# Six-axis robot arm for machine tending

**Who and why**
- Small workshops that load lathes, mills and presses by hand. They run the arm themselves and pay for every repair and idle hour.

**Work**
- 7 kg with gripper, its centre up to 80 mm ahead of the tool flange or to one side.
- Reach 920 mm nominal, base axis to wrist centre.
- At least 180 deg/s on the three large axes and 320 deg/s on the wrist axes; the base turns at least 150 degrees each way.
- Repeats within 0.1 mm.
- Two shifts a day, indoors, in dust and light oil mist.

**Fit**
- At most 55 kg.
- Existing pedestals: top 250 mm square, four M12 on a 180 mm square. The base may overhang to the rear only.
- Tool face to ISO 9409-1-40-4-M6.
- 220 V three-phase, 2.5 kW at most, from a separate cabinet.

**Ownership**
- Axis positions survive a night without power.
- Wearing parts, cables included, are changed with hand tools while the arm stays bolted down.
- Fixed end stops on the three large axes (ISO 10218-1). After a full-speed run into one, only small, cheap parts are replaced.

**Business**
- 400 arms a year.
- Selling price about US$8,000 without cabinet.
- The maker is a small machine builder. No part may need more than US$4,000 of tooling, and fitters assemble with hand tools and simple jigs.

**Design reasoning**

**What the load asks of each axis**

I start with the arm stretched level. The shoulder sits 73 mm ahead of the base axis, the upper arm is 363 mm, and the wrist centre lies 466 mm forward of the elbow and 128 mm above it. That gives 73 + 363 + √(466² + 128²) = 919.3 mm. The tool flange is another 122 mm out.

With the load's centre 80 mm past the flange, its lever about J2 is 846 + 122 + 80 = 1,048 mm, so 7 × 9.81 × 1.048 = 72 N m. I estimate another 92 N m from the links, 164 in all. At J3 the same sum gives about 80 N m. J5 holds 7 × 9.81 × 0.202 = 13.9 N m plus about 1 for the wrist. J6 holds 7 × 9.81 × 0.08 = 5.5 N m when the load sits to one side.

**Cables up the middle of J1**

A motor on the J1 axis would be simplest, but then the cables must travel round the outside through the whole turn. I choose a hollow reducer and hang the 750 W motor beside the axis, inside the barrel. A 33-tooth pinion drives a 75-tooth gear at 54 mm centres. With the reducer's 36.57 that makes 83 to 1. The base's barrel stands on a foot of about 218 by 215 mm and stays over the pedestal, and only the box behind it overhangs.

A size 32 strain wave unit would have less lash, but its bearing allows 313 N m of tilt, and J2's peak torque of 450 N m reacts straight into it. So J1 gets a cycloidal unit with a pair of angular-contact bearings. Its gear stage has 0.06 mm of lash: 0.06 / 37.5 / 36.57 × 1,041 = 0.046 mm at the flange. That is nearly half the repeatability target, before the reducer's own lost motion.

**Shoulder and elbow without belts**

J2 and J3 could have their motors alongside with belts. That makes two more wearing parts, so I put motor and reducer on one axis. J2 is a size 32 strain wave unit at 120 to 1, rated 178 N m against 164. J3 is size 25 at 100 to 1, rated 87 against 80. Whether that spares a balancer depends on the links' true weight.

The price is length. J2 stacks 44 mm of reducer, 12 of adapter and 129 of motor along a drum of 146 mm diameter, and the encoder ends 1.8 mm from the cap. J3 has the same 1.8 mm. Only short-body motors fit, and the order has to state their greatest length.

**A wrist that carries its own motor**

Both wrist motors could sit in the forearm, but J6 would then need a second belt and bevel gears through J5. Standing the J6 motor in the wrist body costs 0.64 × 9.81 × 0.846 = 5.3 N m at J2, already counted, and removes those gears. It drives a size 14 unit at 50 to 1, rated 7 N m.

J5's motor lies across the forearm and drives a size 17 unit at 80 to 1 through a 24-to-24-tooth belt. A bearing cap on the reducer takes the belt's pull off the wave generator. A hollow trunnion in a 50 × 65 × 7 bearing carries the wrist's other side and lets the J6 leads through. They run as a flat band that winds like a clock spring through J5's 240 degrees.

J4 must be hollow too, so its 200 W motor sits 52 mm below the axis. The belt, 24 to 32 teeth, and a 50 to 1 reducer make 66.7 to 1, rated 28 N m against about 15.

At rated axis speed the fastest motor is J6's: 100 rpm × 50 = 5,000 rpm, with 6,000 allowed. I use the 750 W and the 100 W motor twice each, which keeps the spares list short.

**Links for 400 a year**

An upper arm milled from solid starts as a block of about 495 × 147 × 76 mm, or 15 kg, for a link of under 5 kg. Pressure die casting would suit the shape, but its dies exceed the tooling limit. So base, turret, upper arm, elbow and forearm are sand cast in A356. Patterns cost less than dies, and cores make the hollow rooms. The process asks for 1 degree of draft, walls of mostly 6 to 7 mm and 2 mm of stock on machined seats.

The wrist body is small and has seats on several sides, so I mill it from 6061. Housing and bearing caps, adapters and pulleys are turned. Flat covers and motor plates are cut by laser and need at most a drilling jig.

**Running into the ends**

J1 has a lug on the turret and a 12 mm pin of tempered 42CrMo4 in the base. Peak torque puts 470 / 0.1165 = 4.0 kN on the pin. That bends it with about 760 MPa if the lug bears at its lower edge, 32 mm above the pin's seat, and 950 if it bears at its middle. The steel yields at about 900, so the lug must be cut back to bear low; whether the pin stays straight is to be tested. In a full-speed crash it is meant to bend over in a slot and spare the castings. A thread in its top draws it out.

J2 and J3 have acetal blocks beside a lug in the arm, which meet steel segments on the drums. I estimate 17 and 13 kN in a crash; the blocks are crushed and renewed.

**Cables, sealing and position memory**

One connector sits low at the rear, on a plate that comes 110 mm away with a service loop behind it. The leads for J2 and beyond rise through J1's 24 mm sleeve. Those for the elbow and beyond cross the shoulder in an outside hose. At the ends of travel it bends to R 50, eight times the thickest cable in it.

Behind the elbow's rear cover the harness divides at four sockets on a bridge, so the forearm's half can be changed alone. Rubber or foam gaskets seal the covers and liquid gasket the bottom plate, and lip seals and O-rings keep grease off the motors.

The motors have absolute encoders, and a 4.8 Ah pack keeps their turn counts: 4.8 Ah / (6 × 0.1 mA) = 8,000 hours without power.

**Building and servicing it**

The gear case goes into the base and the turret with its reducer onto that. The J1 motor follows from below. J2's drive is fitted from both sides of its drum, then the upper arm. Elbow and forearm are completed on the bench and bolted on; the harness, except the J6 band, and the covers come last. The J2 and J3 motors get their adapters and wave generators on the bench, where the end screws can be reached.

The J5 belt lies under a side cover. The J4 belt comes out through the elbow's rear opening once the forearm's plugs, earth lug and grommet are off and the motor is drawn back; J4 and J6 are then zeroed at their marks, and J5 with a dial gauge.

The harness's clip hangs under the gear case, where a closed barrel would let a key in only from below. So the barrel has a hand opening of 96 by 72 mm beside the clip, low enough for an angled key to get under its screw. A 4 mm steel cover on a rubber gasket shuts it. With its screw heads the cover stands 9 mm past the foot, still over the pedestal. J1's own leads lie still when the arm moves and can stay.

I estimate that the opening takes a third of the barrel's bending stiffness over its 72 mm of height. At J2's peak torque a whole barrel bends there by 450,000 × 72 / (70,000 × 24.4 million) = 0.00002 rad. The opening adds half as much again, or 0.01 mm at the flange.

**Check against the brief**

- Payload: met on rated holding torque for J4, 15 of 28 N m, J5, 15 of 17, and J6, 5.5 of 7. Not shown for J2, 164 of 178, and J3, 80 of 87: the link weights are estimates and have to be worked out from the model.
- Reach: met. 73 + 363 + √(466² + 128²) = 919.3 mm, within 0.1% of the nominal 920.
- Speed: met by gearing. J1 to J3 200 deg/s against 180, J4 400, J5 356, J6 600 against 320.
- Base turn: met, 170 degrees each way against 150.
- Repeatability, cable life over two shifts, and sealing: to be tested. The J1 reducer's lost motion and all reducers' life have to be worked out first.
- Mass: not shown. 50 kg of the 55 allowed is an estimate; the pieces have to be summed.
- Pedestal and tool face: met. 14 mm holes on a 180 mm square, foot within 250 mm; four M6 on a 40 mm circle.
- Supply: voltage met. The motors' rated outputs add up to 2.3 kW. At full output, losses take more than the 0.2 kW left, so the cabinet must cap the draw, which is to be tested.
- Position memory: met, 8,000 hours against a night.
- Service in place: met for belts, battery, the arm's main harness, the J6 band and, behind their motors, the J2, J3 and J6 lip seals, missed for the J1 lip seal. The seal is shut in between gear case and reducer, and the reducer's case screws, like the J1 motor, are reached only from below. I see no cheap cure: may the arm be unbolted for it?
- End stops: fitted on all three axes. Crash behaviour and conformity are to be tested, and the J2 and J3 blocks can be reached only with the joint apart. J2's bearing allows the stretched arm 14 × 313 / 210 = 20.9 rad/s², so J1 needs 3.49² / (2 × 20.9) = 0.29 rad, or 17 degrees, to stop. Its pin, leaning over in the slot, gives J1 only 5 to 6, so pin or buffer must give further.
- Hand assembly: not shown. Jigs for the pressed bearings, seals and pins have to be drawn.
- Price and tooling per part: not costed. Patterns and core boxes have to be quoted. Sand castings, flat laser-cut parts and repeated motors serve it.

Some other weak spots stay open. With the arm stretched, J1 is held to 14 rad/s², as the sideways inertia puts an estimated 210 N m into J2's bearing. I expect about 1.3 mm of sag from the load and a first mode near 10 Hz, so settling time needs a trial. J2 leans back only 70 degrees, because the arm would meet its hose at 83. Gripper air and signals have no path inside the arm, so an outside line must be added.

The model that follows has no way to the J1 lip seal with the arm bolted down. Your answer about it has to come before the release.

design.py (build123d, millimetres) builds the pieces and their assembly, and ends with product, the parts list, where each made piece names the folder of its shop programs. Its other words: bodies: what moves as one, the first standing still; joins: how the copies of a body hold; joints: a tree, each at 0 in the pose drawn; couples: gears, screws, belts and cables; cables: drawn only; order: each copy with the way it comes from, and how far; show: about six seconds of the product at work; stands: false if it is held, hung or bolted down; mounted: what a wall, door or bench holds; yearly: how many are made in a year; spec: the ratings, loads, sizes and flows of such a product; drives: what moves each axis; tools: tool points with their payload; tolerances: datums, sizes and fits that matter, by piece. Part 1 of 5:

FILE: design.py
"""Six-axis industrial robot arm, 7 kg, 920 mm. The forearm points to -x and the upper arm lies on +y."""

import math
from collections import namedtuple
from functools import cache

from build123d import *


# ---------------------------------------------------------------- axes
SHOULDER_AHEAD, SHOULDER_HEIGHT = 73, 342
UPPER_ARM, ELBOW_OFFSET, FOREARM, HAND = 363, 128, 466, 122
X2, Z2 = -SHOULDER_AHEAD, SHOULDER_HEIGHT
Z3 = Z2 + UPPER_ARM
X5, Z4 = X2 - FOREARM, Z3 + ELBOW_OFFSET
# From the pose as drawn, in which the hand hangs 90 degrees down. J2 leans back and J3 folds back so far that a crash into their stops
# ends before the upper arm meets the hose at its fittings, which it would at -83 and -151.5.
# J5 ends 120 each way from straight, where the wrist nears the crotch of the fork.
RANGES = {"J1": [-170, 170], "J2": [-70, 120], "J3": [-145, 83], "J4": [-180, 180], "J5": [-210, 30], "J6": [-360, 360]}
ZERO_MARK = (2, 7, 1.5)  # width, length and depth of the grooves that meet across a joint's seam at its zero

# ---------------------------------------------------------------- shop sizes
DRAFT, STOCK, WALL, LEAD_IN, FIT, PRESS = 1, 2, 7, 0.5, 0.04, 0.02
PILOT_FIT = 0.02  # of the pilots and spigots that centre a wave generator
GASKET, GASKET_GAP = 1, 0.8  # NBR of 40 Shore under the stiff caps and the connector plate
FOAM, FOAM_GAP, SHOULDER = 1.5, 1, 4  # closed-cell foam under the sheet covers; the shoulders of their screws set the gap
PITCH = {2: 0.4, 3: 0.5, 4: 0.7, 5: 0.8, 6: 1, 32: 1.5}
CLEARANCE = {2: 2.4, 3: 3.4, 4: 4.5, 5: 5.5, 6: 6.6}
COUNTERBORE = {3: 6.2, 4: 8, 5: 10, 6: 11}
CAP_HEAD = {2: (3.8, 1.5), 3: (5.5, 2.5), 4: (7, 3), 5: (8.5, 4), 6: (10, 5)}  # ISO 4762: head, key
BUTTON_HEAD = {3: (5.7, 1.65, 2), 4: (7.6, 2.2, 2.5), 6: (10.5, 3.3, 4)}  # ISO 7380: head, height, key
KEYS, KEYWAY_CORNER = {8: (3, 1.2), 14: (5, 2), 19: (6, 2.5)}, 0.5  # DIN 6885: width, height over the shaft

# ---------------------------------------------------------------- bought drives
# The motors are of a short-body series; the drums have no room for the long pattern. Each is drawn at the greatest length that is bought, from its flange over brake and encoder.
Motor = namedtuple("Motor", "side corner length flange pilot boss circle screw screws shaft reach shoulder tap brake encoder plug")
MOTOR_750 = Motor(80, 104, 129, 9, 70, 3, 90, 6, 4, 19, 35, 4, 6, 33, 22, 12)
MOTOR_400 = Motor(60, 80, 118, 7, 50, 3, 70, 5, 4, 14, 30, 4, 4, 30, 22, 11)
MOTOR_200 = MOTOR_400._replace(length=101)
MOTOR_100 = Motor(40, 54, 102, 5, 30, 2.5, 46, 4, 2, 8, 25, 3.5, 3, 28, 36, 10)
PILOT_DEPTH, AIR_GAP, PLUG_ROUND = 3.5, 0.5, 3

# A strain wave unit is measured back from its output face. Circles are (count, diameter, thread).
Wave = namedtuple("Wave", "length output plate nose_d nose flange top seat body cup rim mouth hub output_circle case_circle rear_circle")
WAVE_32 = Wave(44, 100, 14, 111, 4, 132, 20, 30, 110, 81, 39.5, 82, 28, (16, 90, 5), (16, 121, 5), (8, 98, 4))
WAVE_25 = Wave(40, 80, 13, 87, 4, 105, 20, 28, 87, 63, 35.5, 64, 22, (16, 70, 4), (10, 96, 4), (8, 77, 3))
WAVE_17 = Wave(22, 48, 10, 58, 4, 74, 15, 22, 74, 43, 19.5, 44, 14, (8, 26, 4), (8, 66, 3), None)
WAVE_14 = Wave(38, 44, 10, 58, 2, 73, 27.5, 35, 56, 36, 33.5, 32, 14, (8, 37, 3), (8, 65, 3), (4, 47, 3))
NOSE_CIRCLE, NOSE_SEAM = (12, 53, 2), (13, 0.5)  # the J6 bearing's ring: its screws, and the place and size of its seam
ADAPTER, WRIST_ADAPTER, SPIGOT, RECESS = 12, 9, 3, 2
END_CAP, END_SCREW_ROOM = 4, (16, 4.5)  # the cap that clamps a wave generator or a wheel to its shaft; the hollow for its screw in the output plate
# The J5 input shaft runs in a 696 bearing in the reducer's output and a sealed 6801 in a cap on its back
J5_INNER_BEARING, J5_OUTER_BEARING, BEARING_CAP, END_PLAY = (6, 15, 5), (12, 21, 5), 4, 0.2
SEALS = {"J1": (30, 40, 7), "J2": (28, 40, 7), "J3": (22, 32, 7), "J6": (14, 24, 7)}  # DIN 3760: shaft, bore, width
O_RINGS = {"J1": 150, "J1 motor": 70, "J1 sleeve": 33, "J2": 85, "J2 motor": 70, "J3": 67, "J3 motor": 50, "J5": 48, "J6": 36, "J6 motor": 30}  # bores
CORD, GROOVE_WIDTH, GROOVE_DEPTH = 1.5, 2, 1.15

# J1: hollow cycloidal unit with its gear stage, heights over the floor
J1_MOTOR_Z, J1_FLOOR_Z, J1_SEAT_Z, J1_CASE_TOP, J1_OUTPUT_Z = 143, 155, 191, 213, 236
GEAR_CASE_D, GEAR_CASE_FIT, CYCLO_D, CHAMBER_D, CARRIER_D, CYCLO_SPIGOT = 199, 0.16, 174, 148, 128, 11  # the spigot centres the turret before the sleeve reaches its seal
CYCLO_CASE_CIRCLE, CARRIER_CIRCLE, CENTRE_CIRCLE, SLEEVE_CIRCLE = (12, 163, 6), (12, 108, 6), (6, 44, 4), (4, 42, 3)
CARRIER_FOOT, CARRIER_HEAD_Z, CENTRE_SHAFT_D, CENTRE_BORE, CENTRE_SHAFT_Z = 188, 197, 54, 33, 182
MODULE, PINION_TEETH, GEAR_TEETH, BACKLASH, TEETH_Z, TEETH_WIDTH = 1, 33, 75, 0.03, 163, 15
J1_OFFSET = MODULE * (PINION_TEETH + GEAR_TEETH) / 2
PINION_HUB, GEAR_HUB, PINION_HOLE, PINION_WASHER = 28, 62, 40, 25
SLEEVE_FLANGE, J1_SLEEVE_BORE, J1_SLEEVE_END = (52, 3), 24, 146
SEAL_CONE = (27, 4)  # DIN 3760 lead-in of 20 degrees on the sleeve's end: smallest diameter, length
GEAR_CASE_SCREWS, GEAR_CASE_CIRCLE = range(45, 316, 30), 187
# Grease goes in beside the pinion, through a plug behind the battery cover, and leaves above the reducer through a plug in the back of the turret's ring
GREASE_INLET, GREASE_OUTLET, GREASE_WAY = (12, 150.5), (54, 243), 5  # angle and height; radius and height; bore

# J4: hollow strain wave unit, measured forward from the elbow's nose
J4_RING_D, J4_RING, J4_INNER_D, J4_PILOT_D, J4_PILOT, J4_COVER_D = 114, 21, 86, 64, 6, 80
J4_OUTER_CIRCLE, J4_INNER_CIRCLE, J4_PILLAR_PLACES = (12, 104, 4), (16, 77, 4), (1, 7, 9, 15)
J4_SHAFT_D, J4_STUB_D, J4_SHAFT_BORE, J4_SHOULDER, J4_SHAFT_END, J4_SET_SCREW = 39, 35, 29, -8, -34, -22
J4_WALL, J4_SPOT_D, J4_PLATE, J4_SLEEVE = 12, 90, -62, (27, 23, -72)
PILLAR_FLATS, PILLAR_STUD = 8, 20

# Belt stages: HTD 5M, 9 wide
BELT_PITCH, PITCH_LINE, BELT_WIDTH, BELT_BACK = 5, 0.57, 9, 1.6
GROOVE, GROOVE_R, GROOVE_FLANK, TIP_R = 2.16, 1.56, 7, 0.48  # the 5M pulley's groove: depth, root radius, flare of each flank in degrees, tip radius
SMALL_TEETH, LARGE_TEETH, PULLEY_FACE, PULLEY_FLANGE, RIM = 24, 32, 12, 42, 1.5
J4_CENTRES, J5_CENTRES, LARGE_HUB, J4_RETAINER = 52, 100, 56, 30
MOTOR_PLATE, SLIDE = 5, 2
TENSION_BLOCK, TENSION_HOLES, TENSION_BOLT, TENSION_GAP = (24, 8, 9), 16, 25, 12
J4_PLATE_TOP, J4_PLATE_NOTCH, JACK_Y, JACK_LENGTH, JACK_BOSS = 22.5, 27, 33, 35, (12, 46)  # two jack screws in the elbow's roof press the J4 motor plate down

# ---------------------------------------------------------------- base
FOOT, FOOT_HEIGHT, FOOT_CORNER, FOOT_PITCH, FOOT_HOLE = 215, 23, 20, 180, 14
PAD, RELIEF, FOOT_BLEND = 41, 4, 9
BARREL_D, BARREL_TOP, SEAM = 214, 208, 1
BOX_WIDTH, BOX_BOTTOM, BOX_TOP, BOX_REAR, BOX_CORNER = 122, 10, 190, 178, 25
# Dowel holes, ledge, seam's lip, openings, plates and J1 stop
FOOT_DOWELS = [(-74, 98), (74, -98)]
LEDGE, LEDGE_D, MOTOR_WAY, FOOT_OPENING = 16, 175, (97, 86), (178, 10)
SEAM_LIP = (206, 4, 0.5)  # diameter, height and gap of the lip that stands up inside the turret's skirt
LIP, OPENING_WIDTH, CONNECTOR_OPENING, BATTERY_OPENING = 12, 88, (28, 82), (92, 174)
BOTTOM_PLATE, BOTTOM_SCREWS = 1.5, (52, 97)
CONNECTOR_PLATE, PLATE_INSET, PLATE_JOINT = 4, 4, 87
PLATE_SCREWS = [(s * 50, z) for s in (-1, 1) for z in (21, 80)]
BATTERY_COVER_SCREWS = [(s * y, z) for s in (-1, 1) for y, z in ((50, 94), (50, 150), (25, 180))]
BUFFER_X, BUFFER_Z, BUFFER, STOP_PIN, PIN_DEPTH = 116.5, 179, (15, 48), (12, 94), 45
PIN_SLOT, PIN_BOSS_R = (16, 30), 13
# Heavy-duty connector, size 16B: cut-out 86 x 35, screws 103 x 32
CONNECTOR_Z, CONNECTOR_CUT, CONNECTOR_SCREWS, BULKHEAD, HOOD = 52, (86, 35), (103, 32), (113, 43, 6, 28), (94, 43, 46)
# Encoder battery and its board
BOARD, BOARD_HOLES, BOARD_HOLE, BOARD_SOCKETS, BOARD_Z, STANDOFF = (80, 46, 1.6), (72, 38), 3.2, (28, -28), 149.5, 10
BATTERY, BATTERY_Z, BATTERY_EARS, EARTH = (56, 31), 109.5, 66, (30, 77)
# Under the gear case: the base's earth, and the clip that takes the twist of J1 off the connector. Its post stands under the grease chamber's wall
Clip = namedtuple("Clip", "bore width band offset screw")  # the bore as its liner closes on the bundle
BASE_EARTH, CLIP_SPOT, CLIP_POST, CLIP = (12, 54), (21, 78), (8, 75, 8), Clip(18.6, 15, 1.5, 18, 5)  # post: flats, length, stud
# A hand and an angled key reach that clip through a covered opening in the barrel's side: width and height, middle, and the y of its milled face
HAND_OPENING, HAND_Z, HAND_FACE, HAND_SCREWS = (96, 72), 68, -109, [(x, z) for x in (-54, 54) for z in (38, 98)]

# ---------------------------------------------------------------- turret
RING_TOP, RING_ROUND = 255, 5
LUG, LUG_BLEND = (122, 19, 211, 227), 3  # reach, width, bottom, top
SHOULDER_D, SHOULDER_SEAM, SHOULDER_END = 146, 68, -88
NECK_WIDTH, NECK_REAR, NECK_R, NECK_FLARE, NECK_BLEND = 116, -22, 99.5, 20, 8
HOUSE_WIDTH, HOUSE = 94, [(-50, 250), (88, 250), (88, 305), (74, 332), (-34, 402), (-60, 340)]
HOUSE_BOSSES, BOSS_D, BOSS_HEIGHT = [(x, z) for x in (31, 72) for z in (268, 299)], 11, 3
TURRET_FITTING, FITTING_BOSS_D, FITTING_BOSS = (56, 291), 54, 5
# Skirt, seat and rooms
SKIRT_ROOF, CARRIER_BOSS_D, CABLE_HOLE, J2_OUTPUT_Y, SEAT_LEDGE, SHOULDER_MOUTH = 247, 142, 60, 85, 16, 124
BOSS_WALL = 9  # the side of the cable house that feeds its four bosses as they freeze
SKIRT_RIBS, SKIRT_RIB = ([(-68, 250), (-103, 250), (-103, 215), (-91, 215), (-80, 235), (-68, 235)], [(68, 250), (68, 235), (103, 235), (103, 250)]), 18  # behind the lug; round the grease way
Cap = namedtuple("Cap", "d height round pocket floor mouth circle screw notch start")
SHOULDER_CAP = Cap(SHOULDER_D, 15, 3, 116, 2, SHOULDER_MOUTH, 135, 4, (12, 6), 45)

# ---------------------------------------------------------------- upper arm (origin on J2)
ELBOW_D, ELBOW_SEAM, HUB_GAP = 116, 66, 0.6
WAIST_FRONT, WAIST_REAR, ARM_INNER, ARM_PARTING, ARM_ROUND = 45, 50, 87, 97, 4
ARM_CROWN, ARM_CROWN_AT, ARM_BOW = 141, 175, 850
Teardrop = namedtuple("Teardrop", "r tip_r tip floor spot")
LOWER_RECESS, UPPER_RECESS = Teardrop(65.5, 30, 70, 97, 106), Teardrop(51, 24, -54, 95, 84)
ARM_BOSSES, ARM_BOSS_X, ARM_BOSS_D = (116, 262), (-17, 23), 17
FURROW = (12, 2, 116, 270)  # width, depth, from, to
RECESS_RING = 3.5  # the rim round the upper screw circle
# Hub cups, walls, the hose and its saddles
J3_OUTPUT_Y, ARM_WALL, ARM_FLOOR = 87, 6, 93
HOSE_D, SADDLE_X, SADDLE = 21.2, sum(ARM_BOSS_X) / 2, (52, 14, 1.5, 8)  # length, width, thickness, height of the hose's centre
# Hard stops: each hub's lug has a buffer on both sides, which meets a segment. That of J2 stands on two dowels and leans on the drum's bore, that of J3 on four dowels
# The buffers are blocks of acetal, which flows at 95 MPa. They bear the drive's peak torque with the arm's weight; a crash upsets them, and they are renewed with their pegs.
# At full speed and reach, with rotor and fall, J2 brings 132 J and stops in 10 degrees with 17 kN; J3 brings 36 J and stops in 4.6 degrees with 13 kN.
Stop = namedtuple("Stop", "screws dowels bed buffer travel")  # the dowels' places and the buffer's length in degrees
J2_STOP, J3_STOP = Stop(3, (11, 34), 10, 30, [-a for a in reversed(RANGES["J2"])]), Stop(2, (-10.5, 12, 24, 46.5), 12, 16, RANGES["J3"])
STOP_THICK, STOP_CORNER, STOP_OVERHANG, STOP_RECESS, STOP_MARGIN = 17.5, 2, 16, 5.5, 1  # the last three in degrees
STOP_DOWEL, DOWEL_DEPTH, DOWEL_ROOM, STOP_FIT = (5, 28), 8, 0.2, 0.1  # the dowels pass the reducer's flange with room, so that its pilot alone centres it
DRUM_GAP, CUP_GAP = 0.5, 1  # of the drum's bore and the hub's cup, round the reducer's flange
BUFFER_THICK, PEG, PEG_DEPTH, PEG_INSET = 11.4, (3, 14), 6, 4

# ---------------------------------------------------------------- elbow housing (origin on J3)
ELBOW_END, ELBOW_NOSE, ELBOW_REAR = -77, -122, 81
ELBOW_BOX, ELBOW_CHAMFER, NOSE_ANGLE = (117, 120), 10, 30
CHEST_WIDTH, CHEST_CHAMFER, CHEST_ROUND, EDGE_ROUND = 94, 13, 20, 5
CHEST = [(-111, 100), (-74, -54), (25, -54), (ELBOW_REAR + 3, -8), (ELBOW_REAR + 3, 100)]
RIBS, RIB = (-47, 46), (11, 68, 10)  # places; width, length, height
ZERO_PAD, ELBOW_FITTING_BOSS = (22, 34, 61.5), 3  # pad on the nose: length, width, height over J4
# Rooms and the service cover
ELBOW_WALL, ELBOW_MOUTH, ELBOW_COVER, ELBOW_COVER_SCREWS = 6, 96, (110, 114, 3), (98, 102)
ELBOW_CAP = Cap(ELBOW_D, 9, 2, 90, 2, ELBOW_MOUTH, 106, 3, (10, 4.5), 0)
# Behind the cover a bridge on two pads carries the four sockets of the forearm's harness, and the grommet that takes the twist of J4 off them. Heights are over J4
BRIDGE_X, BRIDGE, BRIDGE_PAD, BRIDGE_SCREW, ELBOW_EARTH_Z = 40, 2, (44, 21, 41, 14), (48, 37), 25  # pad: inner face, bottom, top, length
BREAK_PLACES, BREAK_Z = {"J5 power": 32, "J5 encoder": 13, "J6 encoder": -13, "J6 power": -32}, 34
BREAK_WIDTHS, BREAK_HEIGHT, BREAK_EAR, BREAK_SPAN = {"power": 10, "encoder": 13}, 8, 0.8, (-9, 8, 16)  # span: the socket's back and mouth, and the plug's end
GROMMET, GROMMET_Z = (17, 22, 3), 3  # hole, outside, lips
SQUEEZE, J4_BUNDLE = 0.4, 13  # what a grommet or a clip's liner gives, and the bundle's diameter in the forearm
# The conduit fittings are the short pattern, so that the upper arm passes over them
FITTING = (41, 8, 41, 24, 29, 24)  # flats, hexagon, nut, length, mouth, bore; M32 x 1.5 for flexible conduit

# ---------------------------------------------------------------- forearm and wrist (origin at the wrist centre)
J4_X = FOREARM + ELBOW_NOSE
TUBE_D, TUBE_BORE, FLANGE_THICK, COLLAR_D = 89, 72, 10, 95
FLUTE_ANGLE, FLUTE_DEPTH, FLUTE_WIDTH, FLUTE_TIP = 30, 4, 22, 298
CHEEK_R, CHEEK_FRONT, CHEEK_REAR, CHEEK_EDGE, FORK_GAP = 47.5, -2, 101, 1.5, 70
BELT_CHEEK, CABLE_CHEEK = 78, -68
CROTCH, BAY_REAR, BAY_TOP = 70, 137, 45
OVAL_R, OVAL_EAR, OVAL_THICK = 42, 4, 3
OVAL_SCREWS = [(-44.5, 0), (143.5, 0)] + [(x, z) for x in (23, 76) for z in (-38, 38)]
LID, LID_SET_BACK, FOREARM_LID_SCREWS, WRIST_LID_SCREWS = 1.5, 6, (51, 54), (61, 54)
WRIST, WRIST_CORNER, WRIST_BOTTOM = (72, 66), 5, -78
WRIST_PORT_Z, CHEEK_SCREW_Y, CHEEK_PAD = -73, -42, (17, 1.5)  # the pad on the cable cheek's tip: width, height
# Pockets, windows and the trunnion
Window = namedtuple("Window", "size corner x")
POCKET_R, POCKET_BOSS_R, BELT_FLOOR, CABLE_FLOOR, J5_OUTPUT_Y = 39, 4.5, 46, -45, 31
MOTOR_WINDOW, CABLE_WINDOW, LID_OPENING, J5_PLATE, J5_PLATE_SCREWS = Window((56, 44), 6, 105), Window((50, 68), 16, 102), (38, 56), (42, 65), (22, 53)
PLUG_NOTCH = (12, 32.5)  # the J5 motor's sockets look up at the lid, and pass a notch in its window: width, height
WRIST_ROOM, WRIST_ROOM_CORNER, PLUG_WAY = (54, 50), 10.5, (14, 30.5, -15.5)  # the J6 plugs slide up a channel: width, reach, top
WRIST_BEARING, TRUNNION_SPIGOT, TRUNNION_BORE, TRUNNION_CIRCLE, TRUNNION_COLLAR = (50, 65, 7), 35, 29, (6, 42, 3), (54, 2)
# At a clip in the cable cheek the J6 leads leave their round jackets. Their cores go on side by side in flat PTFE sleeves, a band of 16 x 2 with the earth wire,
# which winds like a clock spring between a fixed cup and a drum on the trunnion. It bends to 11 times its thickness at the least, and has 280 degrees of travel
WRIST_CLIP, CHEEK_CLIP, CHEEK_EARTHS = Clip(8.6, 9, 1, 10, 4), (64, -14), [(48, 16), (48, 2)]
BAND, BAND_SLOT, BAND_BEND, BAND_PITCH, BAND_WOUND, BAND_LANES = 2, 1.8, 8, 2.6, 855, {"J6 power": 8, "J6 encoder": 15.5, "earth": 20}  # wound: degrees as drawn; lanes: over the cheek's floor
CUP_D, CUP_HEIGHT, CUP_MOUTH, CUP_EARS, DRUM_D, GUIDE_WALL, GUIDE_GAP, GUIDE_EAR = 77, 22.5, -45, [(39, 23), (45, -9)], 44, 1.2, 0.5, 3  # mouth: degrees
DRUM_CIRCLE, DRUM_SCREWS, TRUNNION_EARTH = 35, (90, 270), 30  # the screws and the earth stud inside the drum; the last two in degrees
# The wrist meets a bumper 1.6 degrees past each end of its range, and 3 mm later the bevelled edge of the crotch
BUMPER, BUMPER_STEM, BUMPER_Z, CROTCH_BEVEL = (10, 5), (5, 6), 33, (6, 8.5)
# Tool flange: ISO 9409-1-40-4-M6
TOOL_D, TOOL_THICK, TOOL_CIRCLE, TOOL_RECESS, TOOL_PIN, TOOL_SPIGOT = 50, 9, (4, 40, 6), (25, 5), 6, 20
TOOL_NOTCH = (4, 210)  # J6 zero: width, and angle on the flange


# ================================================================ sketching and features
def lean(run):
    """What the draft takes over this run."""
    return run * math.tan(math.radians(DRAFT))


def polar(r, angle):
    return r * math.cos(math.radians(angle)), r * math.sin(math.radians(angle))


def ring(circle, half=False):
    """The places on a screw circle, the first on +x or half a pitch past it."""
    count, d = circle[:2]
    return [polar(d / 2, 360 * (k + half / 2) / count) for k in range(count)]


def grid(size, centre=(0, 0)):
    return [(centre[0] + a * size[0] / 2, centre[1] + b * size[1] / 2) for a, b in ((1, 1), (-1, 1), (-1, -1), (1, -1))]


def facing(way, at=0, centre=(0, 0, 0)):
    """The plane that looks along way, at that coordinate."""
    origin, axis = list(centre), "XYZ".index(way[1])
    origin[axis] = at
    normal = [int(way[0] + "1") * (k == axis) for k in range(3)]
    return Plane(origin, (0, normal[0], 0) if axis == 0 else (1, 0, 0), normal)


def corners(points):
    """A closed path as (point, middle of the arc that leads to it or None). A third number rounds a corner, or chamfers it if negative."""
    path = []
    for before, here, after in zip(points[-1:] + points[:-1], points, points[1:] + points[:1]):
        p, size = Vector(here[:2]), here[2] if len(here) > 2 else 0
        a, b = ((Vector(q[:2]) - p).normalized() for q in (before, after))
        half = math.radians(a.get_angle(b)) / 2
        if size > 0:
            path += [(p + a * size / math.tan(half), None), (p + b * size / math.tan(half), p + (a + b).normalized() * (size / math.sin(half) - size))]
        else:
            path += [(p - a * size, None), (p - b * size, None)] if size else [(p, None)]
    return path


def outline(points):
    path = corners(list(points))
    edges = [Edge.make_three_point_arc(a, via, b) if via else Edge.make_line(a, b) for (a, _), (b, via) in zip(path[-1:] + path[:-1], path) if (a - b).length > 1e-6]
    face = Face(Wire(edges))
    return face if face.normal_at().Z > 0 else -face


def oblong(size, corner=0, centre=(0, 0)):
    return outline([(*p, corner) for p in grid(size, centre)])


def disc(d, centre=(0, 0)):
    return Face(Wire.make_circle(d / 2)).moved(Location(centre))


def hull(r1, r2, a, b):
    """Two circles, about a and b, and their common tangents."""
    a, b = Vector(a), Vector(b)
    way = math.degrees(math.atan2((b - a).Y, (b - a).X))
    side = math.degrees(math.acos((r1 - r2) / (b - a).length))
    p = [a + polar(r1, way + t) for t in (side, 180, -side)] + [b + polar(r2, way + t) for t in (-side, 0, side)]
    return Face(Wire([Edge.make_three_point_arc(*p[:3]), Edge.make_line(p[2], p[3]), Edge.make_three_point_arc(*p[3:]), Edge.make_line(p[5], p[0])]))


def mirrored(half):
    """A whole outline from its right half, given from the bottom up."""
    return half + [(-p[0], *p[1:]) for p in reversed(half) if p[0]]


def prism(face, start, end, at=Plane.XY, mode=Mode.ADD):
    return extrude(at.offset(start) * face, end - start, dir=at.z_dir, mode=mode)


def turn(profile, at=Plane.XY, mode=Mode.ADD):
    """Revolves a profile of (radius, height) about the plane's normal."""
    return revolve(at.location * Rot(90, 0, 0) * outline(profile), Axis(at.origin, at.z_dir), mode=mode)


def drawn(face, front, back=None, mode=Mode.ADD):
    """An outline in (x, z), drawn both ways from the parting y = 0 with draft."""
    near = Plane.XZ * Solid.extrude_taper(face, (0, 0, front), DRAFT)
    far = (Plane.XZ * Solid.extrude_taper(face, (0, 0, back or front), DRAFT)).mirror(Plane.XZ)
    return add(near.fuse(far), mode=mode)


def ridged(low, high, half):
    """An outline (u, v) whose two ends in v fall away from u = 0 by the draft."""
    return outline(mirrored([(0, low - lean(half)), (half, low), (half, high), (0, high + lean(half))]))


def trim(at, size=400):
    """Faces off all that stands beyond the plane."""
    prism(oblong((size, size)), 0, 20, at, Mode.SUBTRACT)


def bore(at, *steps, lead=LEAD_IN):
    """A stepped bore below the plane: (diameter, depth) from the mouth inward, each step with a lead-in."""
    profile, top = [(0, 0)], 0
    for d, depth in steps:
        profile += [(d / 2 + lead, -top), (d / 2, -top - lead), (d / 2, -depth)] if lead else [(d / 2, -top), (d / 2, -depth)]
        top = depth
    turn(profile + [(0, -top)], at, Mode.SUBTRACT)


Holes = namedtuple("Holes", "face spots d depth thread tap sink ream", defaults=(0, 0, None, False))


def tapped(face, spots, m, length, through=False):
    return Holes(face, spots, round(m - PITCH[m], 1), length + (not through) * 3 * PITCH[m], m, length)


def cleared(face, spots, m, depth, sunk=0):
    return Holes(face, spots, CLEARANCE[m], depth, sink=(COUNTERBORE[m], sunk) if sunk else None)


def drill(*patterns):
    for holes in patterns:
        for d, depth in ((holes.d, holes.depth), (holes.thread, holes.tap), holes.sink or (0, 0)):
            if d:
                with Locations(*[holes.face.location * Location(p) for p in holes.spots]):
                    Cylinder(d / 2, depth, align=(Align.CENTER, Align.CENTER, Align.MAX), mode=Mode.SUBTRACT)


def seats(holes, grip=0):
    """Where the heads bear of screws that clamp this much onto the holes' face."""
    return [holes.face.location * Pos(*p, grip - (holes.sink[1] if holes.sink else 0)) for p in holes.spots]


def threads(*patterns):
    return [{"male": False, "d": h.thread, "pitch": PITCH[h.thread], "from": list(h.face.from_local_coords((*p, 0))), "to": list(h.face.from_local_coords((*p, -h.tap)))}
            for h in patterns if h.thread for p in h.spots]


def keyway(shaft):
    """Width, and reach from the axis, of the way for this shaft's key."""
    return KEYS[shaft][0] + FIT, shaft / 2 + KEYS[shaft][1] + 0.3


def cut_keyway(shaft, start, end):
    width, reach = keyway(shaft)
    prism(oblong((reach, width), KEYWAY_CORNER, (reach / 2, 0)), start, end, mode=Mode.SUBTRACT)


def zero_mark(r, angle, width=ZERO_MARK[0]):
    """The section of a zero groove in a skin of this radius."""
    inner = r - ZERO_MARK[2] + width / 2
    return hull(width / 2, width / 2, polar(inner, angle), polar(inner + 4, angle))


def cut_zero_mark(seam, r, angle):
    prism(zero_mark(r, angle), -ZERO_MARK[1], 0, seam, Mode.SUBTRACT)


def radial(r, angle, z):
    """The plane that looks outward from the z axis."""
    return Plane((*polar(r, angle), z), (0, 0, 1), (*polar(1, angle), 0))


def plate(face, thickness, *holes):
    """A flat piece cut from sheet; holes are faces."""
    with BuildPart() as sheet:
        with BuildSketch():
            add(face)
            for hole in holes:
                add(hole, mode=Mode.SUBTRACT)
        extrude(amount=thickness)
    return sheet.part


def screw_holes(spots, m):
    return [disc(CLEARANCE[m], p) for p in spots]


def foam_gasket(edge, opening, spots):
    return plate(edge, FOAM, opening, *[disc(SHOULDER + 0.1, p) for p in spots])


# ================================================================ base
BOTTOM_SPOTS = grid([2 * v for v in BOTTOM_SCREWS]) + grid([2 * v for v in reversed(BOTTOM_SCREWS)])
GEAR_CASE_SPOTS = [polar(GEAR_CASE_CIRCLE / 2, a) for a in GEAR_CASE_SCREWS]
CLAMP_SPOTS, CLAMP_WAY = [spot for angle, spot in zip(GEAR_CASE_SCREWS, GEAR_CASE_SPOTS) if angle % 90 != 45], 15  # holes in the ledge that lie open from below
RIM_TOP = BARREL_TOP + SEAM_LIP[1]
BASE_BORES = [(GEAR_CASE_D + 2.5, RIM_TOP - J1_FLOOR_Z), (GEAR_CASE_D, RIM_TOP - J1_MOTOR_Z)]
BASE_HOLES = {
    "foot": Holes(facing("-Z"), grid((FOOT_PITCH, FOOT_PITCH)), FOOT_HOLE, FOOT_HEIGHT + 2),
    "dowel": Holes(facing("-Z"), FOOT_DOWELS, 8, 12, ream=True),
    "bottom plate": tapped(facing("-Z", RELIEF), BOTTOM_SPOTS, 4, 9),
    "gear case": tapped(facing("+Z", J1_MOTOR_Z), GEAR_CASE_SPOTS, 6, 15)._replace(depth=LEDGE + 6),
    "stop pin": Holes(facing("+Z", BUFFER_Z), [(BUFFER_X, 0)], STOP_PIN[0], PIN_DEPTH + 0.5, ream=True),
    "connector plate": tapped(facing("+X", BOX_REAR), PLATE_SCREWS, 4, 9),
    "battery cover": tapped(facing("+X", BOX_REAR), BATTERY_COVER_SCREWS, 4, 9),
    "hand cover": tapped(facing("-Y", HAND_FACE), HAND_SCREWS, 4, 9),
    "grease": Holes(radial(BARREL_D / 2 + 1, *GREASE_INLET), [(0, 0)], 7, WALL + 3),
}
PADS = [oblong((PAD + 20, PAD + 20), centre=p) for p in grid((FOOT - PAD + 20, FOOT - PAD + 20))]


def box_section(inset):
    half = BOX_WIDTH / 2 - inset
    low, high = BOX_BOTTOM + inset, BOX_TOP - inset
    return outline(mirrored([(0, low - lean(half)), (half, low, 4), (half, high, BOX_CORNER - inset), (0, high + lean(half))]))


@cache
def base_skin():
    """The base as cast, from outside."""
    r, half = BARREL_D / 2, FOOT / 2
    with BuildPart() as skin:
        prism(disc(BARREL_D), -STOCK, RIM_TOP + 3 * STOCK)
        prism(box_section(0), r / 2, BOX_REAR + 3 * STOCK, facing("+X"))
        fillet([e for e in skin.edges() if e.center().X > r / 2 and abs(math.hypot(*tuple(e @ 0.5)[:2]) - r) < 0.01 and BOX_BOTTOM - 2 < (e @ 0.5).Z < BOX_TOP + 2
                and abs((e @ 0).Z - (e @ 1).Z) < BOX_TOP - BOX_BOTTOM - 10 and (e.length > 3) and not (e.geom_type == GeomType.LINE and abs((e @ 0.5).Y) < 1)], WALL)
        with BuildPart():
            prism(ridged(-STOCK - 0.5, FOOT_HEIGHT - 1, half + 1), -half - 5, half + 5, facing("+X"))
            turn([(0, RELIEF), (r + FOOT_BLEND + 1, RELIEF), (r + FOOT_BLEND + 1, FOOT_HEIGHT - 1.5), (r - 0.2, FOOT_HEIGHT - 1.5, FOOT_BLEND), (r - 0.2, 2 * FOOT_HEIGHT), (0, 2 * FOOT_HEIGHT)])
            prism(outline([(half + lean(half) - 0.5, 0), (half - 0.5, half, FOOT_CORNER), (0.5 - half, half, FOOT_CORNER), (0.5 - half - lean(half), 0),
                           (0.5 - half, -half, FOOT_CORNER), (half - 0.5, -half, FOOT_CORNER)]), -10, 50, mode=Mode.INTERSECT)
        prism(ridged(-10, RIM_TOP + STOCK, r + 2), -150, 250, facing("+X"), Mode.INTERSECT)
        prism(ridged(-150, BOX_REAR + STOCK - 1, r + 2).rotate(Axis.Z, -90), -20, 250, mode=Mode.INTERSECT)
        # the hand cover's pad, which runs down into the foot
        add(facing("-Y", -80) * Solid.extrude_taper(oblong((HAND_OPENING[0] + 28, HAND_OPENING[1] + 34), 6, (0, HAND_Z - 3)), (0, 0, STOCK - HAND_FACE - 80), DRAFT))
    return skin.part


def pin_slot(wall=0):
    """Where the stop pin leans over."""
    r, half = PIN_SLOT[0] / 2 + wall, (PIN_SLOT[1] - PIN_SLOT[0]) / 2
    return hull(r, r, (BUFFER_X, -half), (BUFFER_X, half))


def rear_opening(span, grow=0):
    low, high = span
    return oblong((OPENING_WIDTH + grow, high - low + grow), 4, (0, (low + high) / 2))


def hand_opening(grow=0):
    return oblong((HAND_OPENING[0] + grow, HAND_OPENING[1] + grow), 6, (0, HAND_Z))


@cache
def base_room():
    """What the core leaves free in the base. Above the ledge the barrel's wall goes all round, and shuts the seam off from the box."""
    r, top, under = BARREL_D / 2 - WALL, GEAR_CASE_D / 2 - STOCK, J1_MOTOR_Z - LEDGE - 7
    (mouth, floor), over = FOOT_OPENING, J1_MOTOR_Z + STOCK + 1
    with BuildPart() as room:
        prism(box_section(WALL), r - 36, BOX_REAR - LIP, facing("+X"))
        prism(disc(BARREL_D), over, BOX_TOP, mode=Mode.SUBTRACT)
        prism(hull(PIN_BOSS_R + 2, PIN_BOSS_R, (r, 0), (BUFFER_X, 0)), BUFFER_Z - PIN_DEPTH - WALL, BOX_TOP, mode=Mode.SUBTRACT)
        prism(pin_slot(WALL - 0.5), BUFFER_Z - WALL, BOX_TOP, mode=Mode.SUBTRACT)
        turn([(0, -10), (mouth / 2, -10), (mouth / 2, floor), (r, floor + 4, 3), (r, under, 4), (LEDGE_D / 2, J1_MOTOR_Z - LEDGE, 3), (LEDGE_D / 2, J1_MOTOR_Z + STOCK),
              (top, J1_MOTOR_Z + STOCK + 0.5, 3), (top, RIM_TOP + 10), (0, RIM_TOP + 10)])
        for span in (CONNECTOR_OPENING, BATTERY_OPENING):
            prism(rear_opening(span), BOX_REAR - LIP - 1, BOX_REAR + 10, facing("+X"))
        prism(hand_opening(12), 70, -HAND_FACE - LIP, facing("-Y"))
        prism(hand_opening(), 70, 10 - HAND_FACE, facing("-Y"))
        prism(oblong(MOTOR_WAY, 6, (MOTOR_WAY[0] / 2, 0)), -10, over)
        for spot in CLAMP_SPOTS:
            prism(disc(CLAMP_WAY, spot), -10, FOOT_HEIGHT)
    return room.part


def make_base():
    with BuildPart() as base:
        add(base_skin())
        add(base_room(), mode=Mode.SUBTRACT)
        for face in (facing("-Z"), facing("+Z", RIM_TOP), facing("+X", BOX_REAR, (0, 0, BOX_TOP / 2)), facing("-Y", HAND_FACE)):
            trim(face)
        prism(disc(2 * FOOT) - PADS, -1, RELIEF, mode=Mode.SUBTRACT)
        prism(disc(BARREL_D + 4) - disc(SEAM_LIP[0]), BARREL_TOP, RIM_TOP, mode=Mode.SUBTRACT)
        bore(facing("+Z", RIM_TOP), *BASE_BORES)
        cut_zero_mark(facing("+Z", BARREL_TOP), BARREL_D / 2, -90)
        prism(pin_slot(), BUFFER_Z, BARREL_TOP, mode=Mode.SUBTRACT)
        drill(*BASE_HOLES.values())
    return base.part


def make_bottom_plate():
    """Closes the foot between its pads, and laps its opening by 4 or more all round."""
    reach, arm = FOOT / 2 - 4, FOOT / 2 - PAD - 1
    cross = [(reach, -arm, 4), (reach, arm, 4), (arm, arm, 1.5), (arm, reach, 4)]
    return plate(outline(mirrored([(arm, -reach, 4), (arm, -arm, 1.5)] + cross)), BOTTOM_PLATE, *screw_holes(BOTTOM_SPOTS, 4))


def connector_outline():
    half = BOX_WIDTH / 2 - PLATE_INSET
    return outline(mirrored([(half, BOX_BOTTOM + PLATE_INSET, 3), (half, PLATE_JOINT - 0.25, 3)]))


def battery_cover_outline():
    half = BOX_WIDTH / 2 - PLATE_INSET
    return outline(mirrored([(half, PLATE_JOINT + 0.25, 3), (half, BOX_TOP - PLATE_INSET, BOX_CORNER - PLATE_INSET)]))


PLATE_TOP = facing("+Z", CONNECTOR_PLATE)
BATTERY_SPOTS = [(s * BATTERY_EARS / 2, BATTERY_Z) for s in (-1, 1)]
STANDOFF_D, STANDOFF_SPOTS = 4.2, grid(BOARD_HOLES, (0, BOARD_Z))
CONNECTOR_PLATE_HOLES = {
    "connector": tapped(PLATE_TOP, grid(CONNECTOR_SCREWS, (0, CONNECTOR_Z)), 4, CONNECTOR_PLATE, True),
    "earth": tapped(PLATE_TOP, [EARTH], 4, CONNECTOR_PLATE, True),
}
BATTERY_COVER_HOLES = {
    "battery": tapped(PLATE_TOP, BATTERY_SPOTS, 3, CONNECTOR_PLATE, True),
    "standoff": Holes(PLATE_TOP, STANDOFF_SPOTS, STANDOFF_D, CONNECTOR_PLATE, ream=True),
}


def connector_blank():
    return plate(connector_outline(), CONNECTOR_PLATE, oblong(CONNECTOR_CUT, 2, (0, CONNECTOR_Z)), *screw_holes(PLATE_SCREWS, 4))


def battery_cover_blank():
    return plate(battery_cover_outline(), CONNECTOR_PLATE, *screw_holes(BATTERY_COVER_SCREWS, 4))


def make_connector_plate():
    """Comes off with the connector, on the harness's service loop."""
    with BuildPart() as panel:
        add(connector_blank())
        drill(*CONNECTOR_PLATE_HOLES.values())
    return panel.part


def make_battery_cover():
    """Comes off with the battery and its board, on a slack lead."""
    with BuildPart() as cover:
        add(battery_cover_blank())
        drill(*BATTERY_COVER_HOLES.values())
    return cover.part


def make_connector_gasket():
    return plate(connector_outline(), GASKET, rear_opening(CONNECTOR_OPENING, 0.5), *screw_holes(PLATE_SCREWS, 4))


def make_battery_cover_gasket():
    return plate(battery_cover_outline(), GASKET, rear_opening(BATTERY_OPENING, 0.5), *screw_holes(BATTERY_COVER_SCREWS, 4))


def hand_cover_outline():
    return oblong((HAND_OPENING[0] + 24, HAND_OPENING[1] + 20), 4, (0, HAND_Z))


def make_hand_cover():
    """Shuts the opening beside the harness's clip."""
    return plate(hand_cover_outline(), CONNECTOR_PLATE, *screw_holes(HAND_SCREWS, 4))


def make_hand_cover_gasket():
    return plate(hand_cover_outline(), GASKET, hand_opening(0.5), *screw_holes(HAND_SCREWS, 4))


def make_battery_board():
    return plate(oblong(BOARD[:2]), BOARD[2], *[disc(BOARD_HOLE, p) for p in grid(BOARD_HOLES)])


# ================================================================ J1 drive
def motor_spots(motor, centre=(0, 0)):
    return [(centre[0] + x, centre[1] + y) for x, y in ring((4, motor.circle), True)[::4 // motor.screws]]


GEAR_CASE_HEIGHT, GEAR_CASE_FLOOR = J1_SEAT_Z - J1_MOTOR_Z, J1_FLOOR_Z - J1_MOTOR_Z
GEAR_CASE_PROFILE = [
    (SEALS["J1"][0] / 2 + 0.5, 0), ((GEAR_CASE_D - GEAR_CASE_FIT) / 2, 0, -1), ((GEAR_CASE_D - GEAR_CASE_FIT) / 2, GEAR_CASE_FLOOR, -LEAD_IN), (CYCLO_D / 2, GEAR_CASE_FLOOR, 0.8),
    (CYCLO_D / 2, GEAR_CASE_HEIGHT, -LEAD_IN), (CHAMBER_D / 2, GEAR_CASE_HEIGHT, -LEAD_IN), (CHAMBER_D / 2, GEAR_CASE_FLOOR, 0.8), (SEALS["J1"][1] / 2, GEAR_CASE_FLOOR, -LEAD_IN),
    (SEALS["J1"][1] / 2, GEAR_CASE_FLOOR - SEALS["J1"][2]), (SEALS["J1"][0] / 2 + 0.5, GEAR_CASE_FLOOR - SEALS["J1"][2])]
GEAR_CASE_HOLES = {
    "reducer": cleared(facing("-Z"), ring(CYCLO_CASE_CIRCLE)[1:], 6, GEAR_CASE_HEIGHT, 9.5),  # none over the motor, inside its O-ring
    "base": cleared(facing("-Z"), GEAR_CASE_SPOTS, 6, GEAR_CASE_FLOOR),
    "motor": tapped(facing("-Z"), motor_spots(MOTOR_750, (J1_OFFSET, 0)), 6, 8.5)._replace(depth=10),
    "grease": tapped(radial(GEAR_CASE_D / 2, GREASE_INLET[0], GREASE_INLET[1] - J1_MOTOR_Z), [(0, 0)], 6, 10)._replace(depth=GEAR_CASE_D / 2 - J1_OFFSET - PINION_HOLE / 4),
    "earth": tapped(facing("-Z"), [BASE_EARTH], 4, 7.5),
    "clip": tapped(facing("-Z"), [CLIP_SPOT], 5, CLIP_POST[2] + 2),
}
J1_MOTOR_GLAND, J1_MOTOR_LEAD = MOTOR_750.pilot + 2 * GROOVE_WIDTH, 0.3
J1_MOTOR_BORES = [(MOTOR_750.pilot, PILOT_DEPTH - GROOVE_DEPTH), (PINION_HOLE, GEAR_CASE_FLOOR - GROOVE_DEPTH)]


def make_gear_case():
    with BuildPart() as case:
        turn(GEAR_CASE_PROFILE)
        prism(disc(J1_MOTOR_GLAND, (J1_OFFSET, 0)), 0, GROOVE_DEPTH, mode=Mode.SUBTRACT)
        bore(facing("-Z", GROOVE_DEPTH, (J1_OFFSET, 0, 0)), *J1_MOTOR_BORES, lead=J1_MOTOR_LEAD)
        drill(*GEAR_CASE_HOLES.values())
    return case.part


def gear_outline(teeth):
    """Involute teeth of 20 degrees, the first on +x."""
    pitch = MODULE * teeth / 2
    base, root, tip = pitch * math.cos(math.radians(20)), pitch - 1.25 * MODULE, pitch + MODULE
    involute = lambda r: math.tan(a := math.acos(min(base / r, 1))) - a
    half = lambda r: math.degrees((math.pi * MODULE / 2 - BACKLASH) / 2 / pitch + involute(pitch) - involute(r))
    edges = []
    for k in range(teeth):
        a, step = 360 * k / teeth, 360 / teeth
        rise, fall = ([polar(r, a + side * half(r)) for r in (root, pitch, tip)] for side in (-1, 1))
        edges += [Edge.make_three_point_arc(*rise), Edge.make_line(rise[2], fall[2]), Edge.make_three_point_arc(*fall[::-1]), Edge.make_line(fall[0], polar(root, a + step - half(root)))]
    return Face(Wire(edges))


def hub_span(motor):
    """From where to where a wheel sits on the motor's shaft; it stands proud so that the end screw clamps it."""
    return motor.shoulder, motor.reach + 0.5


PINION_SPAN = hub_span(MOTOR_750)

PINION_PROFILE = [(MOTOR_750.shaft / 2, PINION_SPAN[0], -LEAD_IN), (PINION_HUB / 2, PINION_SPAN[0], -LEAD_IN), (PINION_HUB / 2, TEETH_Z - J1_MOTOR_Z, 0.8),
                  (MODULE * (PINION_TEETH / 2 + 1), TEETH_Z - J1_MOTOR_Z), (MODULE * (PINION_TEETH / 2 + 1), PINION_SPAN[1]), (MOTOR_750.shaft / 2, PINION_SPAN[1], -LEAD_IN)]
GEAR_HEIGHT = CENTRE_SHAFT_Z + RECESS - TEETH_Z
CENTRE_GEAR_PROFILE = [(CENTRE_BORE / 2, 0), (MODULE * (GEAR_TEETH / 2 + 1), 0), (MODULE * (GEAR_TEETH / 2 + 1), TEETH_WIDTH), (GEAR_HUB / 2, TEETH_WIDTH, 0.8),
                       (GEAR_HUB / 2, GEAR_HEIGHT, -LEAD_IN), (CENTRE_SHAFT_D / 2, GEAR_HEIGHT, -LEAD_IN), (CENTRE_SHAFT_D / 2, GEAR_HEIGHT - RECESS), (CENTRE_BORE / 2, GEAR_HEIGHT - RECESS)]
CENTRE_GEAR_HOLES = cleared(facing("-Z"), ring(CENTRE_CIRCLE), 4, GEAR_HEIGHT - RECESS, 6)


def make_pinion():
    with BuildPart() as pinion:
        turn(PINION_PROFILE)
        prism(disc(2 * PINION_HUB) - gear_outline(PINION_TEETH), TEETH_Z - J1_MOTOR_Z, PINION_SPAN[1], mode=Mode.SUBTRACT)
        cut_keyway(MOTOR_750.shaft, *PINION_SPAN)
    return pinion.part


def make_pinion_washer():
    """Bridges the pinion's bore and clamps it against the shoulder of the motor's shaft. Its screw has a low head, which passes under the reducer's carrier"""
    return plate(disc(PINION_WASHER), END_CAP, *screw_holes([(0, 0)], MOTOR_750.tap))


def make_centre_gear():
    with BuildPart() as gear:
        turn(CENTRE_GEAR_PROFILE)
        prism(disc(2 * GEAR_HUB) - gear_outline(GEAR_TEETH), 0, TEETH_WIDTH, mode=Mode.SUBTRACT)
        drill(CENTRE_GEAR_HOLES)
    return gear.part


def sleeve_profile(outside, inside, length, cone=None):
    """Both its mouths are rounded for the cables; a cone leads it into a seal."""
    d, thick = SLEEVE_FLANGE
    tip = [(cone[0] / 2, -length), (outside / 2, cone[1] - length, 2)] if cone else [(outside / 2, -length, -LEAD_IN)]
    return [(inside / 2, -length, 1.2), *tip, (outside / 2, 0), (d / 2, 0), (d / 2, thick, -LEAD_IN), (inside / 2, thick, 2)]


J1_SLEEVE_PROFILE = sleeve_profile(SEALS["J1"][0], J1_SLEEVE_BORE, J1_OUTPUT_Z - J1_SLEEVE_END, SEAL_CONE)
J4_SLEEVE_PROFILE = sleeve_profile(*J4_SLEEVE[:2], J4_RING + J4_PILOT - J4_SLEEVE[2])
SLEEVE_HOLES = cleared(facing("+Z", SLEEVE_FLANGE[1]), ring(SLEEVE_CIRCLE), 3, SLEEVE_FLANGE[1])


def turned(profile, *patterns):
    with BuildPart() as piece:
        turn(profile)
        drill(*patterns)
    return piece.part


STOP_PIN_PROFILE = [(0, 0), ((STOP_PIN[0] + PRESS) / 2, 0, -1), ((STOP_PIN[0] + PRESS) / 2, STOP_PIN[1], -LEAD_IN), (0, STOP_PIN[1])]
STOP_PIN_HOLE = tapped(facing("+Z", STOP_PIN[1]), [(0, 0)], 6, 9)


def make_j1_stop_pin():
    """It is drawn out by the thread in its top."""
    return turned(STOP_PIN_PROFILE, STOP_PIN_HOLE)


def make_j1_cable_sleeve():
    return turned(J1_SLEEVE_PROFILE, SLEEVE_HOLES)


def make_j4_cable_sleeve():
    return turned(J4_SLEEVE_PROFILE, SLEEVE_HOLES)


# ================================================================ turret
def case_spots(wave):
    return ring(wave.case_circle, wave in (WAVE_17, WAVE_14))


def dowel_spots(wave):
    """Beside the stop's screws."""
    return [polar(wave.case_circle[1] / 2, angle) for angle in (J2_STOP if wave is WAVE_32 else J3_STOP).dowels]


def dowel_seat(face, wave):
    return Holes(face, dowel_spots(wave), STOP_DOWEL[0] - PRESS, DOWEL_DEPTH + 1, ream=True)


def seat_bores(wave, seam, output):
    """The stepped bore in a drum that takes this unit."""
    depth = seam - output + wave.seat
    return [(wave.flange + 2 * DRUM_GAP, depth), (wave.body, depth + SEAT_LEDGE)]


def cap_spots(cap):
    return [polar(cap.circle / 2, cap.start + 90 * k) for k in range(4)]


def drum_room(wave, output, seam, end, mouth, inside):
    """The cored profile of a drum, along y."""
    seat, wide, narrow = output - wave.seat, wave.flange / 2 + DRUM_GAP - STOCK, wave.body / 2 - STOCK
    return [(0, end - 10), (mouth / 2 - STOCK, end - 10), (mouth / 2 - STOCK, end + LIP), (inside / 2, end + LIP + 6), (inside / 2, seat - SEAT_LEDGE - 2, 3),
            (narrow, seat - SEAT_LEDGE + 1), (narrow, seat + STOCK), (wide, seat + STOCK + 0.5, 3), (wide, seam + 10), (0, seam + 10)]


J2_POINT = (X2, 0, Z2)
FITTING_THREAD = 32
TURRET_FITTING_Y, SKIRT_BORE = HOUSE_WIDTH / 2 + FITTING_BOSS, (SEAM_LIP[0] + 2 * SEAM_LIP[2], SEAM_LIP[1])
TURRET_HOLES = {
    "carrier": tapped(facing("-Z", J1_OUTPUT_Z), ring(CARRIER_CIRCLE, True), 6, 13),
    "reducer": tapped(facing("+Y", J2_OUTPUT_Y - WAVE_32.seat, J2_POINT), case_spots(WAVE_32), 5, 11.5),
    "dowel": dowel_seat(facing("+Y", J2_OUTPUT_Y - WAVE_32.seat, J2_POINT), WAVE_32),
    "grease way": Holes(facing("-Z", J1_OUTPUT_Z), [(GREASE_OUTLET[0], 0)], GREASE_WAY, GREASE_OUTLET[1] - J1_OUTPUT_Z + 3),
    "grease": tapped(radial(BARREL_D / 2, 0, GREASE_OUTLET[1]), [(0, 0)], 6, 10)._replace(depth=BARREL_D / 2 - GREASE_OUTLET[0]),
    "fitting": tapped(facing("+Y", TURRET_FITTING_Y), [(TURRET_FITTING[0], -TURRET_FITTING[1])], FITTING_THREAD, FITTING_BOSS + WALL + 1, True),
    "cap": tapped(facing("-Y", SHOULDER_END, J2_POINT), cap_spots(SHOULDER_CAP), 4, 12),
    "bosses": tapped(facing("-Y", -HOUSE_WIDTH / 2 - BOSS_HEIGHT), HOUSE_BOSSES, 4, 6),
}


def inset(points, by):
    """The outline moved inward, with round corners."""
    return Face(outline(points).outer_wire().offset_2d(-by - 4, Kind.INTERSECTION).offset_2d(4))


def stud(d, at, height, taper=5):
    """A round boss on the plane."""
    add(at * Solid.make_cone(d / 2 + height * math.tan(math.radians(taper)), d / 2, height))


def neck(wall, low, high, side):
    """The flared foot of the drum, or the room inside its wall."""
    r = lambda z: NECK_R - wall + (z - RING_TOP) * math.tan(math.radians(NECK_FLARE))
    rear, half = NECK_REAR - wall, NECK_WIDTH / 2 - wall
    with BuildPart() as foot:
        turn([(0, low), (r(low), low), (r(high), high), (0, high)])
        prism(outline([(rear, -half), (rear, side), (-BARREL_D, side), (-BARREL_D, -half)]), low, high, mode=Mode.INTERSECT)
        fillet([e for e in foot.edges() if abs((e @ 0).Z - (e @ 1).Z) > 1 and abs(e.center().Y) > 1], NECK_BLEND)
    return foot.part


def edges_where(builder, test):
    return [e for e in builder.edges() if all(test(e @ t) for t in (0, 0.5, 1))]


@cache
def turret_skin():
    r, low = BARREL_D / 2, BARREL_TOP + SEAM
    reach, width, lug_low, lug_high = LUG
    with BuildPart() as skin:
        drawn(disc(SHOULDER_D + 1.4, (X2, Z2)), STOCK - SHOULDER_END, SHOULDER_SEAM + STOCK)
        add(neck(0, RING_TOP - 10, RING_TOP + 50, NECK_WIDTH / 2))
        fillet(edges_where(skin, lambda p: RING_TOP < p.Z < RING_TOP + 49 and abs(p.Y) < NECK_WIDTH / 2 + 1), NECK_BLEND)
        turn([(0, low - 3 * STOCK), (r, low - 3 * STOCK), (r, RING_TOP - 1, RING_ROUND), (0, RING_TOP + 2)])
        fillet(edges_where(skin, lambda p: abs(p.Z - RING_TOP) < 2.5 and p.X < NECK_REAR + 1 and math.hypot(p.X, p.Y) < NECK_R + 1), 3)
        prism(ridged(low - STOCK, 2 * Z2, r + 2), -200, 200, facing("+X"), Mode.INTERSECT)
        with BuildPart() as house:
            drawn(outline([(*p, 6 * (p[0] > 0 and p[1] > RING_TOP)) for p in HOUSE]), HOUSE_WIDTH / 2)
            fillet([e for e in house.edges() if abs(e.center().Y) > HOUSE_WIDTH / 2 - 0.1], 3)
        fillet(skin.edges(Select.NEW), 2)
        with BuildPart() as striker:
            drawn(oblong((reach - r + 8, lug_high - lug_low), 2, (-(reach + r - 8) / 2, (lug_low + lug_high) / 2)), width / 2)
            fillet([e for e in striker.edges() if abs(e.center().Y) > width / 2 - 0.1], 1.2)
        fillet(skin.edges(Select.NEW), LUG_BLEND)
        stud(FITTING_BOSS_D, facing("+Y", HOUSE_WIDTH / 2 - 1, (TURRET_FITTING[0], 0, TURRET_FITTING[1])), FITTING_BOSS + STOCK + 1)
        fillet(skin.edges(Select.NEW), 2)
        for x, z in HOUSE_BOSSES:
            stud(BOSS_D, facing("-Y", 1 - HOUSE_WIDTH / 2, (x, 0, z)), BOSS_HEIGHT + 1, 15)
    return skin.part


@cache
def turret_rooms():
    """The skirt with its cable hole, and the drum with the cable house."""
    r, boss, low = BARREL_D / 2 - WALL - 1, CARRIER_BOSS_D / 2, J1_OUTPUT_Z - RECESS - STOCK
    floor = RING_TOP + 1
    with BuildPart() as room:
        turn([(0, BARREL_TOP - 10), (r + 0.5, BARREL_TOP - 10), (r - 0.5, SKIRT_ROOF, 5), (boss + 2, SKIRT_ROOF, 5), (boss, low), (CABLE_HOLE / 2, low), (CABLE_HOLE / 2, floor + 12), (0, floor + 12)])
        for rib in SKIRT_RIBS:
            drawn(outline(rib), SKIRT_RIB / 2, mode=Mode.SUBTRACT)
        turn(drum_room(WAVE_32, J2_OUTPUT_Y, SHOULDER_SEAM, SHOULDER_END, SHOULDER_MOUTH, SHOULDER_D - 2 * WALL), facing("+Y", 0, J2_POINT))
        ledge = J2_OUTPUT_Y - WAVE_32.seat - SEAT_LEDGE - 2
        drawn(inset([(x, max(z, floor - WALL)) for x, z in HOUSE], WALL), HOUSE_WIDTH / 2 - BOSS_WALL, ledge)
        add(neck(WALL + 1, floor + 0.5, floor + 44, ledge - 1))
        drawn(inset([(5, floor - WALL), (HOUSE[1][0], floor - WALL), HOUSE[2], HOUSE[3], (5, 376)], WALL + 0.3), 5, HOUSE_WIDTH / 2 - WALL)
    return room.part


def make_turret():
    low = BARREL_TOP + SEAM
    with BuildPart() as turret:
        add(turret_skin())
        add(turret_rooms(), mode=Mode.SUBTRACT)
        trim(facing("-Z", low))
        bore(facing("-Z", low), SKIRT_BORE)
        prism(disc(CARRIER_BOSS_D + 12), low, J1_OUTPUT_Z - RECESS, mode=Mode.SUBTRACT)
        bore(facing("-Z", J1_OUTPUT_Z - RECESS), (CARRIER_D, RECESS))
        for face in (facing("+Y", SHOULDER_SEAM, J2_POINT), facing("-Y", SHOULDER_END, J2_POINT)):
            prism(disc(SHOULDER_D + 4), 0, 5, face, Mode.SUBTRACT)
        bore(facing("+Y", SHOULDER_SEAM, J2_POINT), *seat_bores(WAVE_32, SHOULDER_SEAM, J2_OUTPUT_Y))
        bore(facing("-Y", SHOULDER_END, J2_POINT), (SHOULDER_MOUTH, LIP + 6))
        prism(disc(FITTING_BOSS_D + 4), 0, 4, Plane(seats(TURRET_HOLES["fitting"])[0]), Mode.SUBTRACT)
        cut_zero_mark(facing("-Z", low), BARREL_D / 2, 90)
        cut_zero_mark(facing("+Y", SHOULDER_SEAM, J2_POINT), SHOULDER_D / 2, 180)
        drill(*TURRET_HOLES.values())
    return turret.part


def cap_profile(cap):
    return [(0, cap.height - cap.floor), (cap.pocket / 2, cap.height - cap.floor, 1), (cap.pocket / 2, -SPIGOT), (cap.mouth / 2 - 0.1, -SPIGOT, -LEAD_IN), (cap.mouth / 2 - 0.1, 0),
            (cap.d / 2, 0), (cap.d / 2, cap.height, cap.round), (0, cap.height)]


def cap_notches(cap):
    r = cap.notch[0] / 2 - 1.5
    return [hull(r, r + 4, p, [v * (1 + 16 / cap.circle) for v in p]) for p in cap_spots(cap)]


def cap_holes(cap):
    return cleared(facing("+Z", cap.height - cap.notch[1]), cap_spots(cap), cap.screw, cap.height - cap.notch[1])


def round_cap(cap):
    with BuildPart() as lid:
        turn(cap_profile(cap))
        for notch in cap_notches(cap):
            prism(notch, cap.height - cap.notch[1], cap.height, mode=Mode.SUBTRACT)
        drill(cap_holes(cap))
    return lid.part


def make_shoulder_cap():
    return round_cap(SHOULDER_CAP)


def make_elbow_cap():
    return round_cap(ELBOW_CAP)


def cap_gasket(cap):
    return plate(disc(cap.d - 0.6), GASKET, disc(cap.mouth + 0.6), *screw_holes(cap_spots(cap), cap.screw))


def make_shoulder_gasket():
    return cap_gasket(SHOULDER_CAP)


def make_elbow_cap_gasket():
    return cap_gasket(ELBOW_CAP)


# Motor adapters: the motor's face at z = 0, the reducer above
Adapter = namedtuple("Adapter", "wave motor thick seal")
J2_ADAPTER, J3_ADAPTER = Adapter(WAVE_32, MOTOR_750, ADAPTER, SEALS["J2"]), Adapter(WAVE_25, MOTOR_400, ADAPTER, SEALS["J3"])
J6_ADAPTER = Adapter(WAVE_14, MOTOR_100, WRIST_ADAPTER, SEALS["J6"])


def rear_spots(wave):
    return ring(wave.rear_circle, wave.rear_circle[0] == 8)
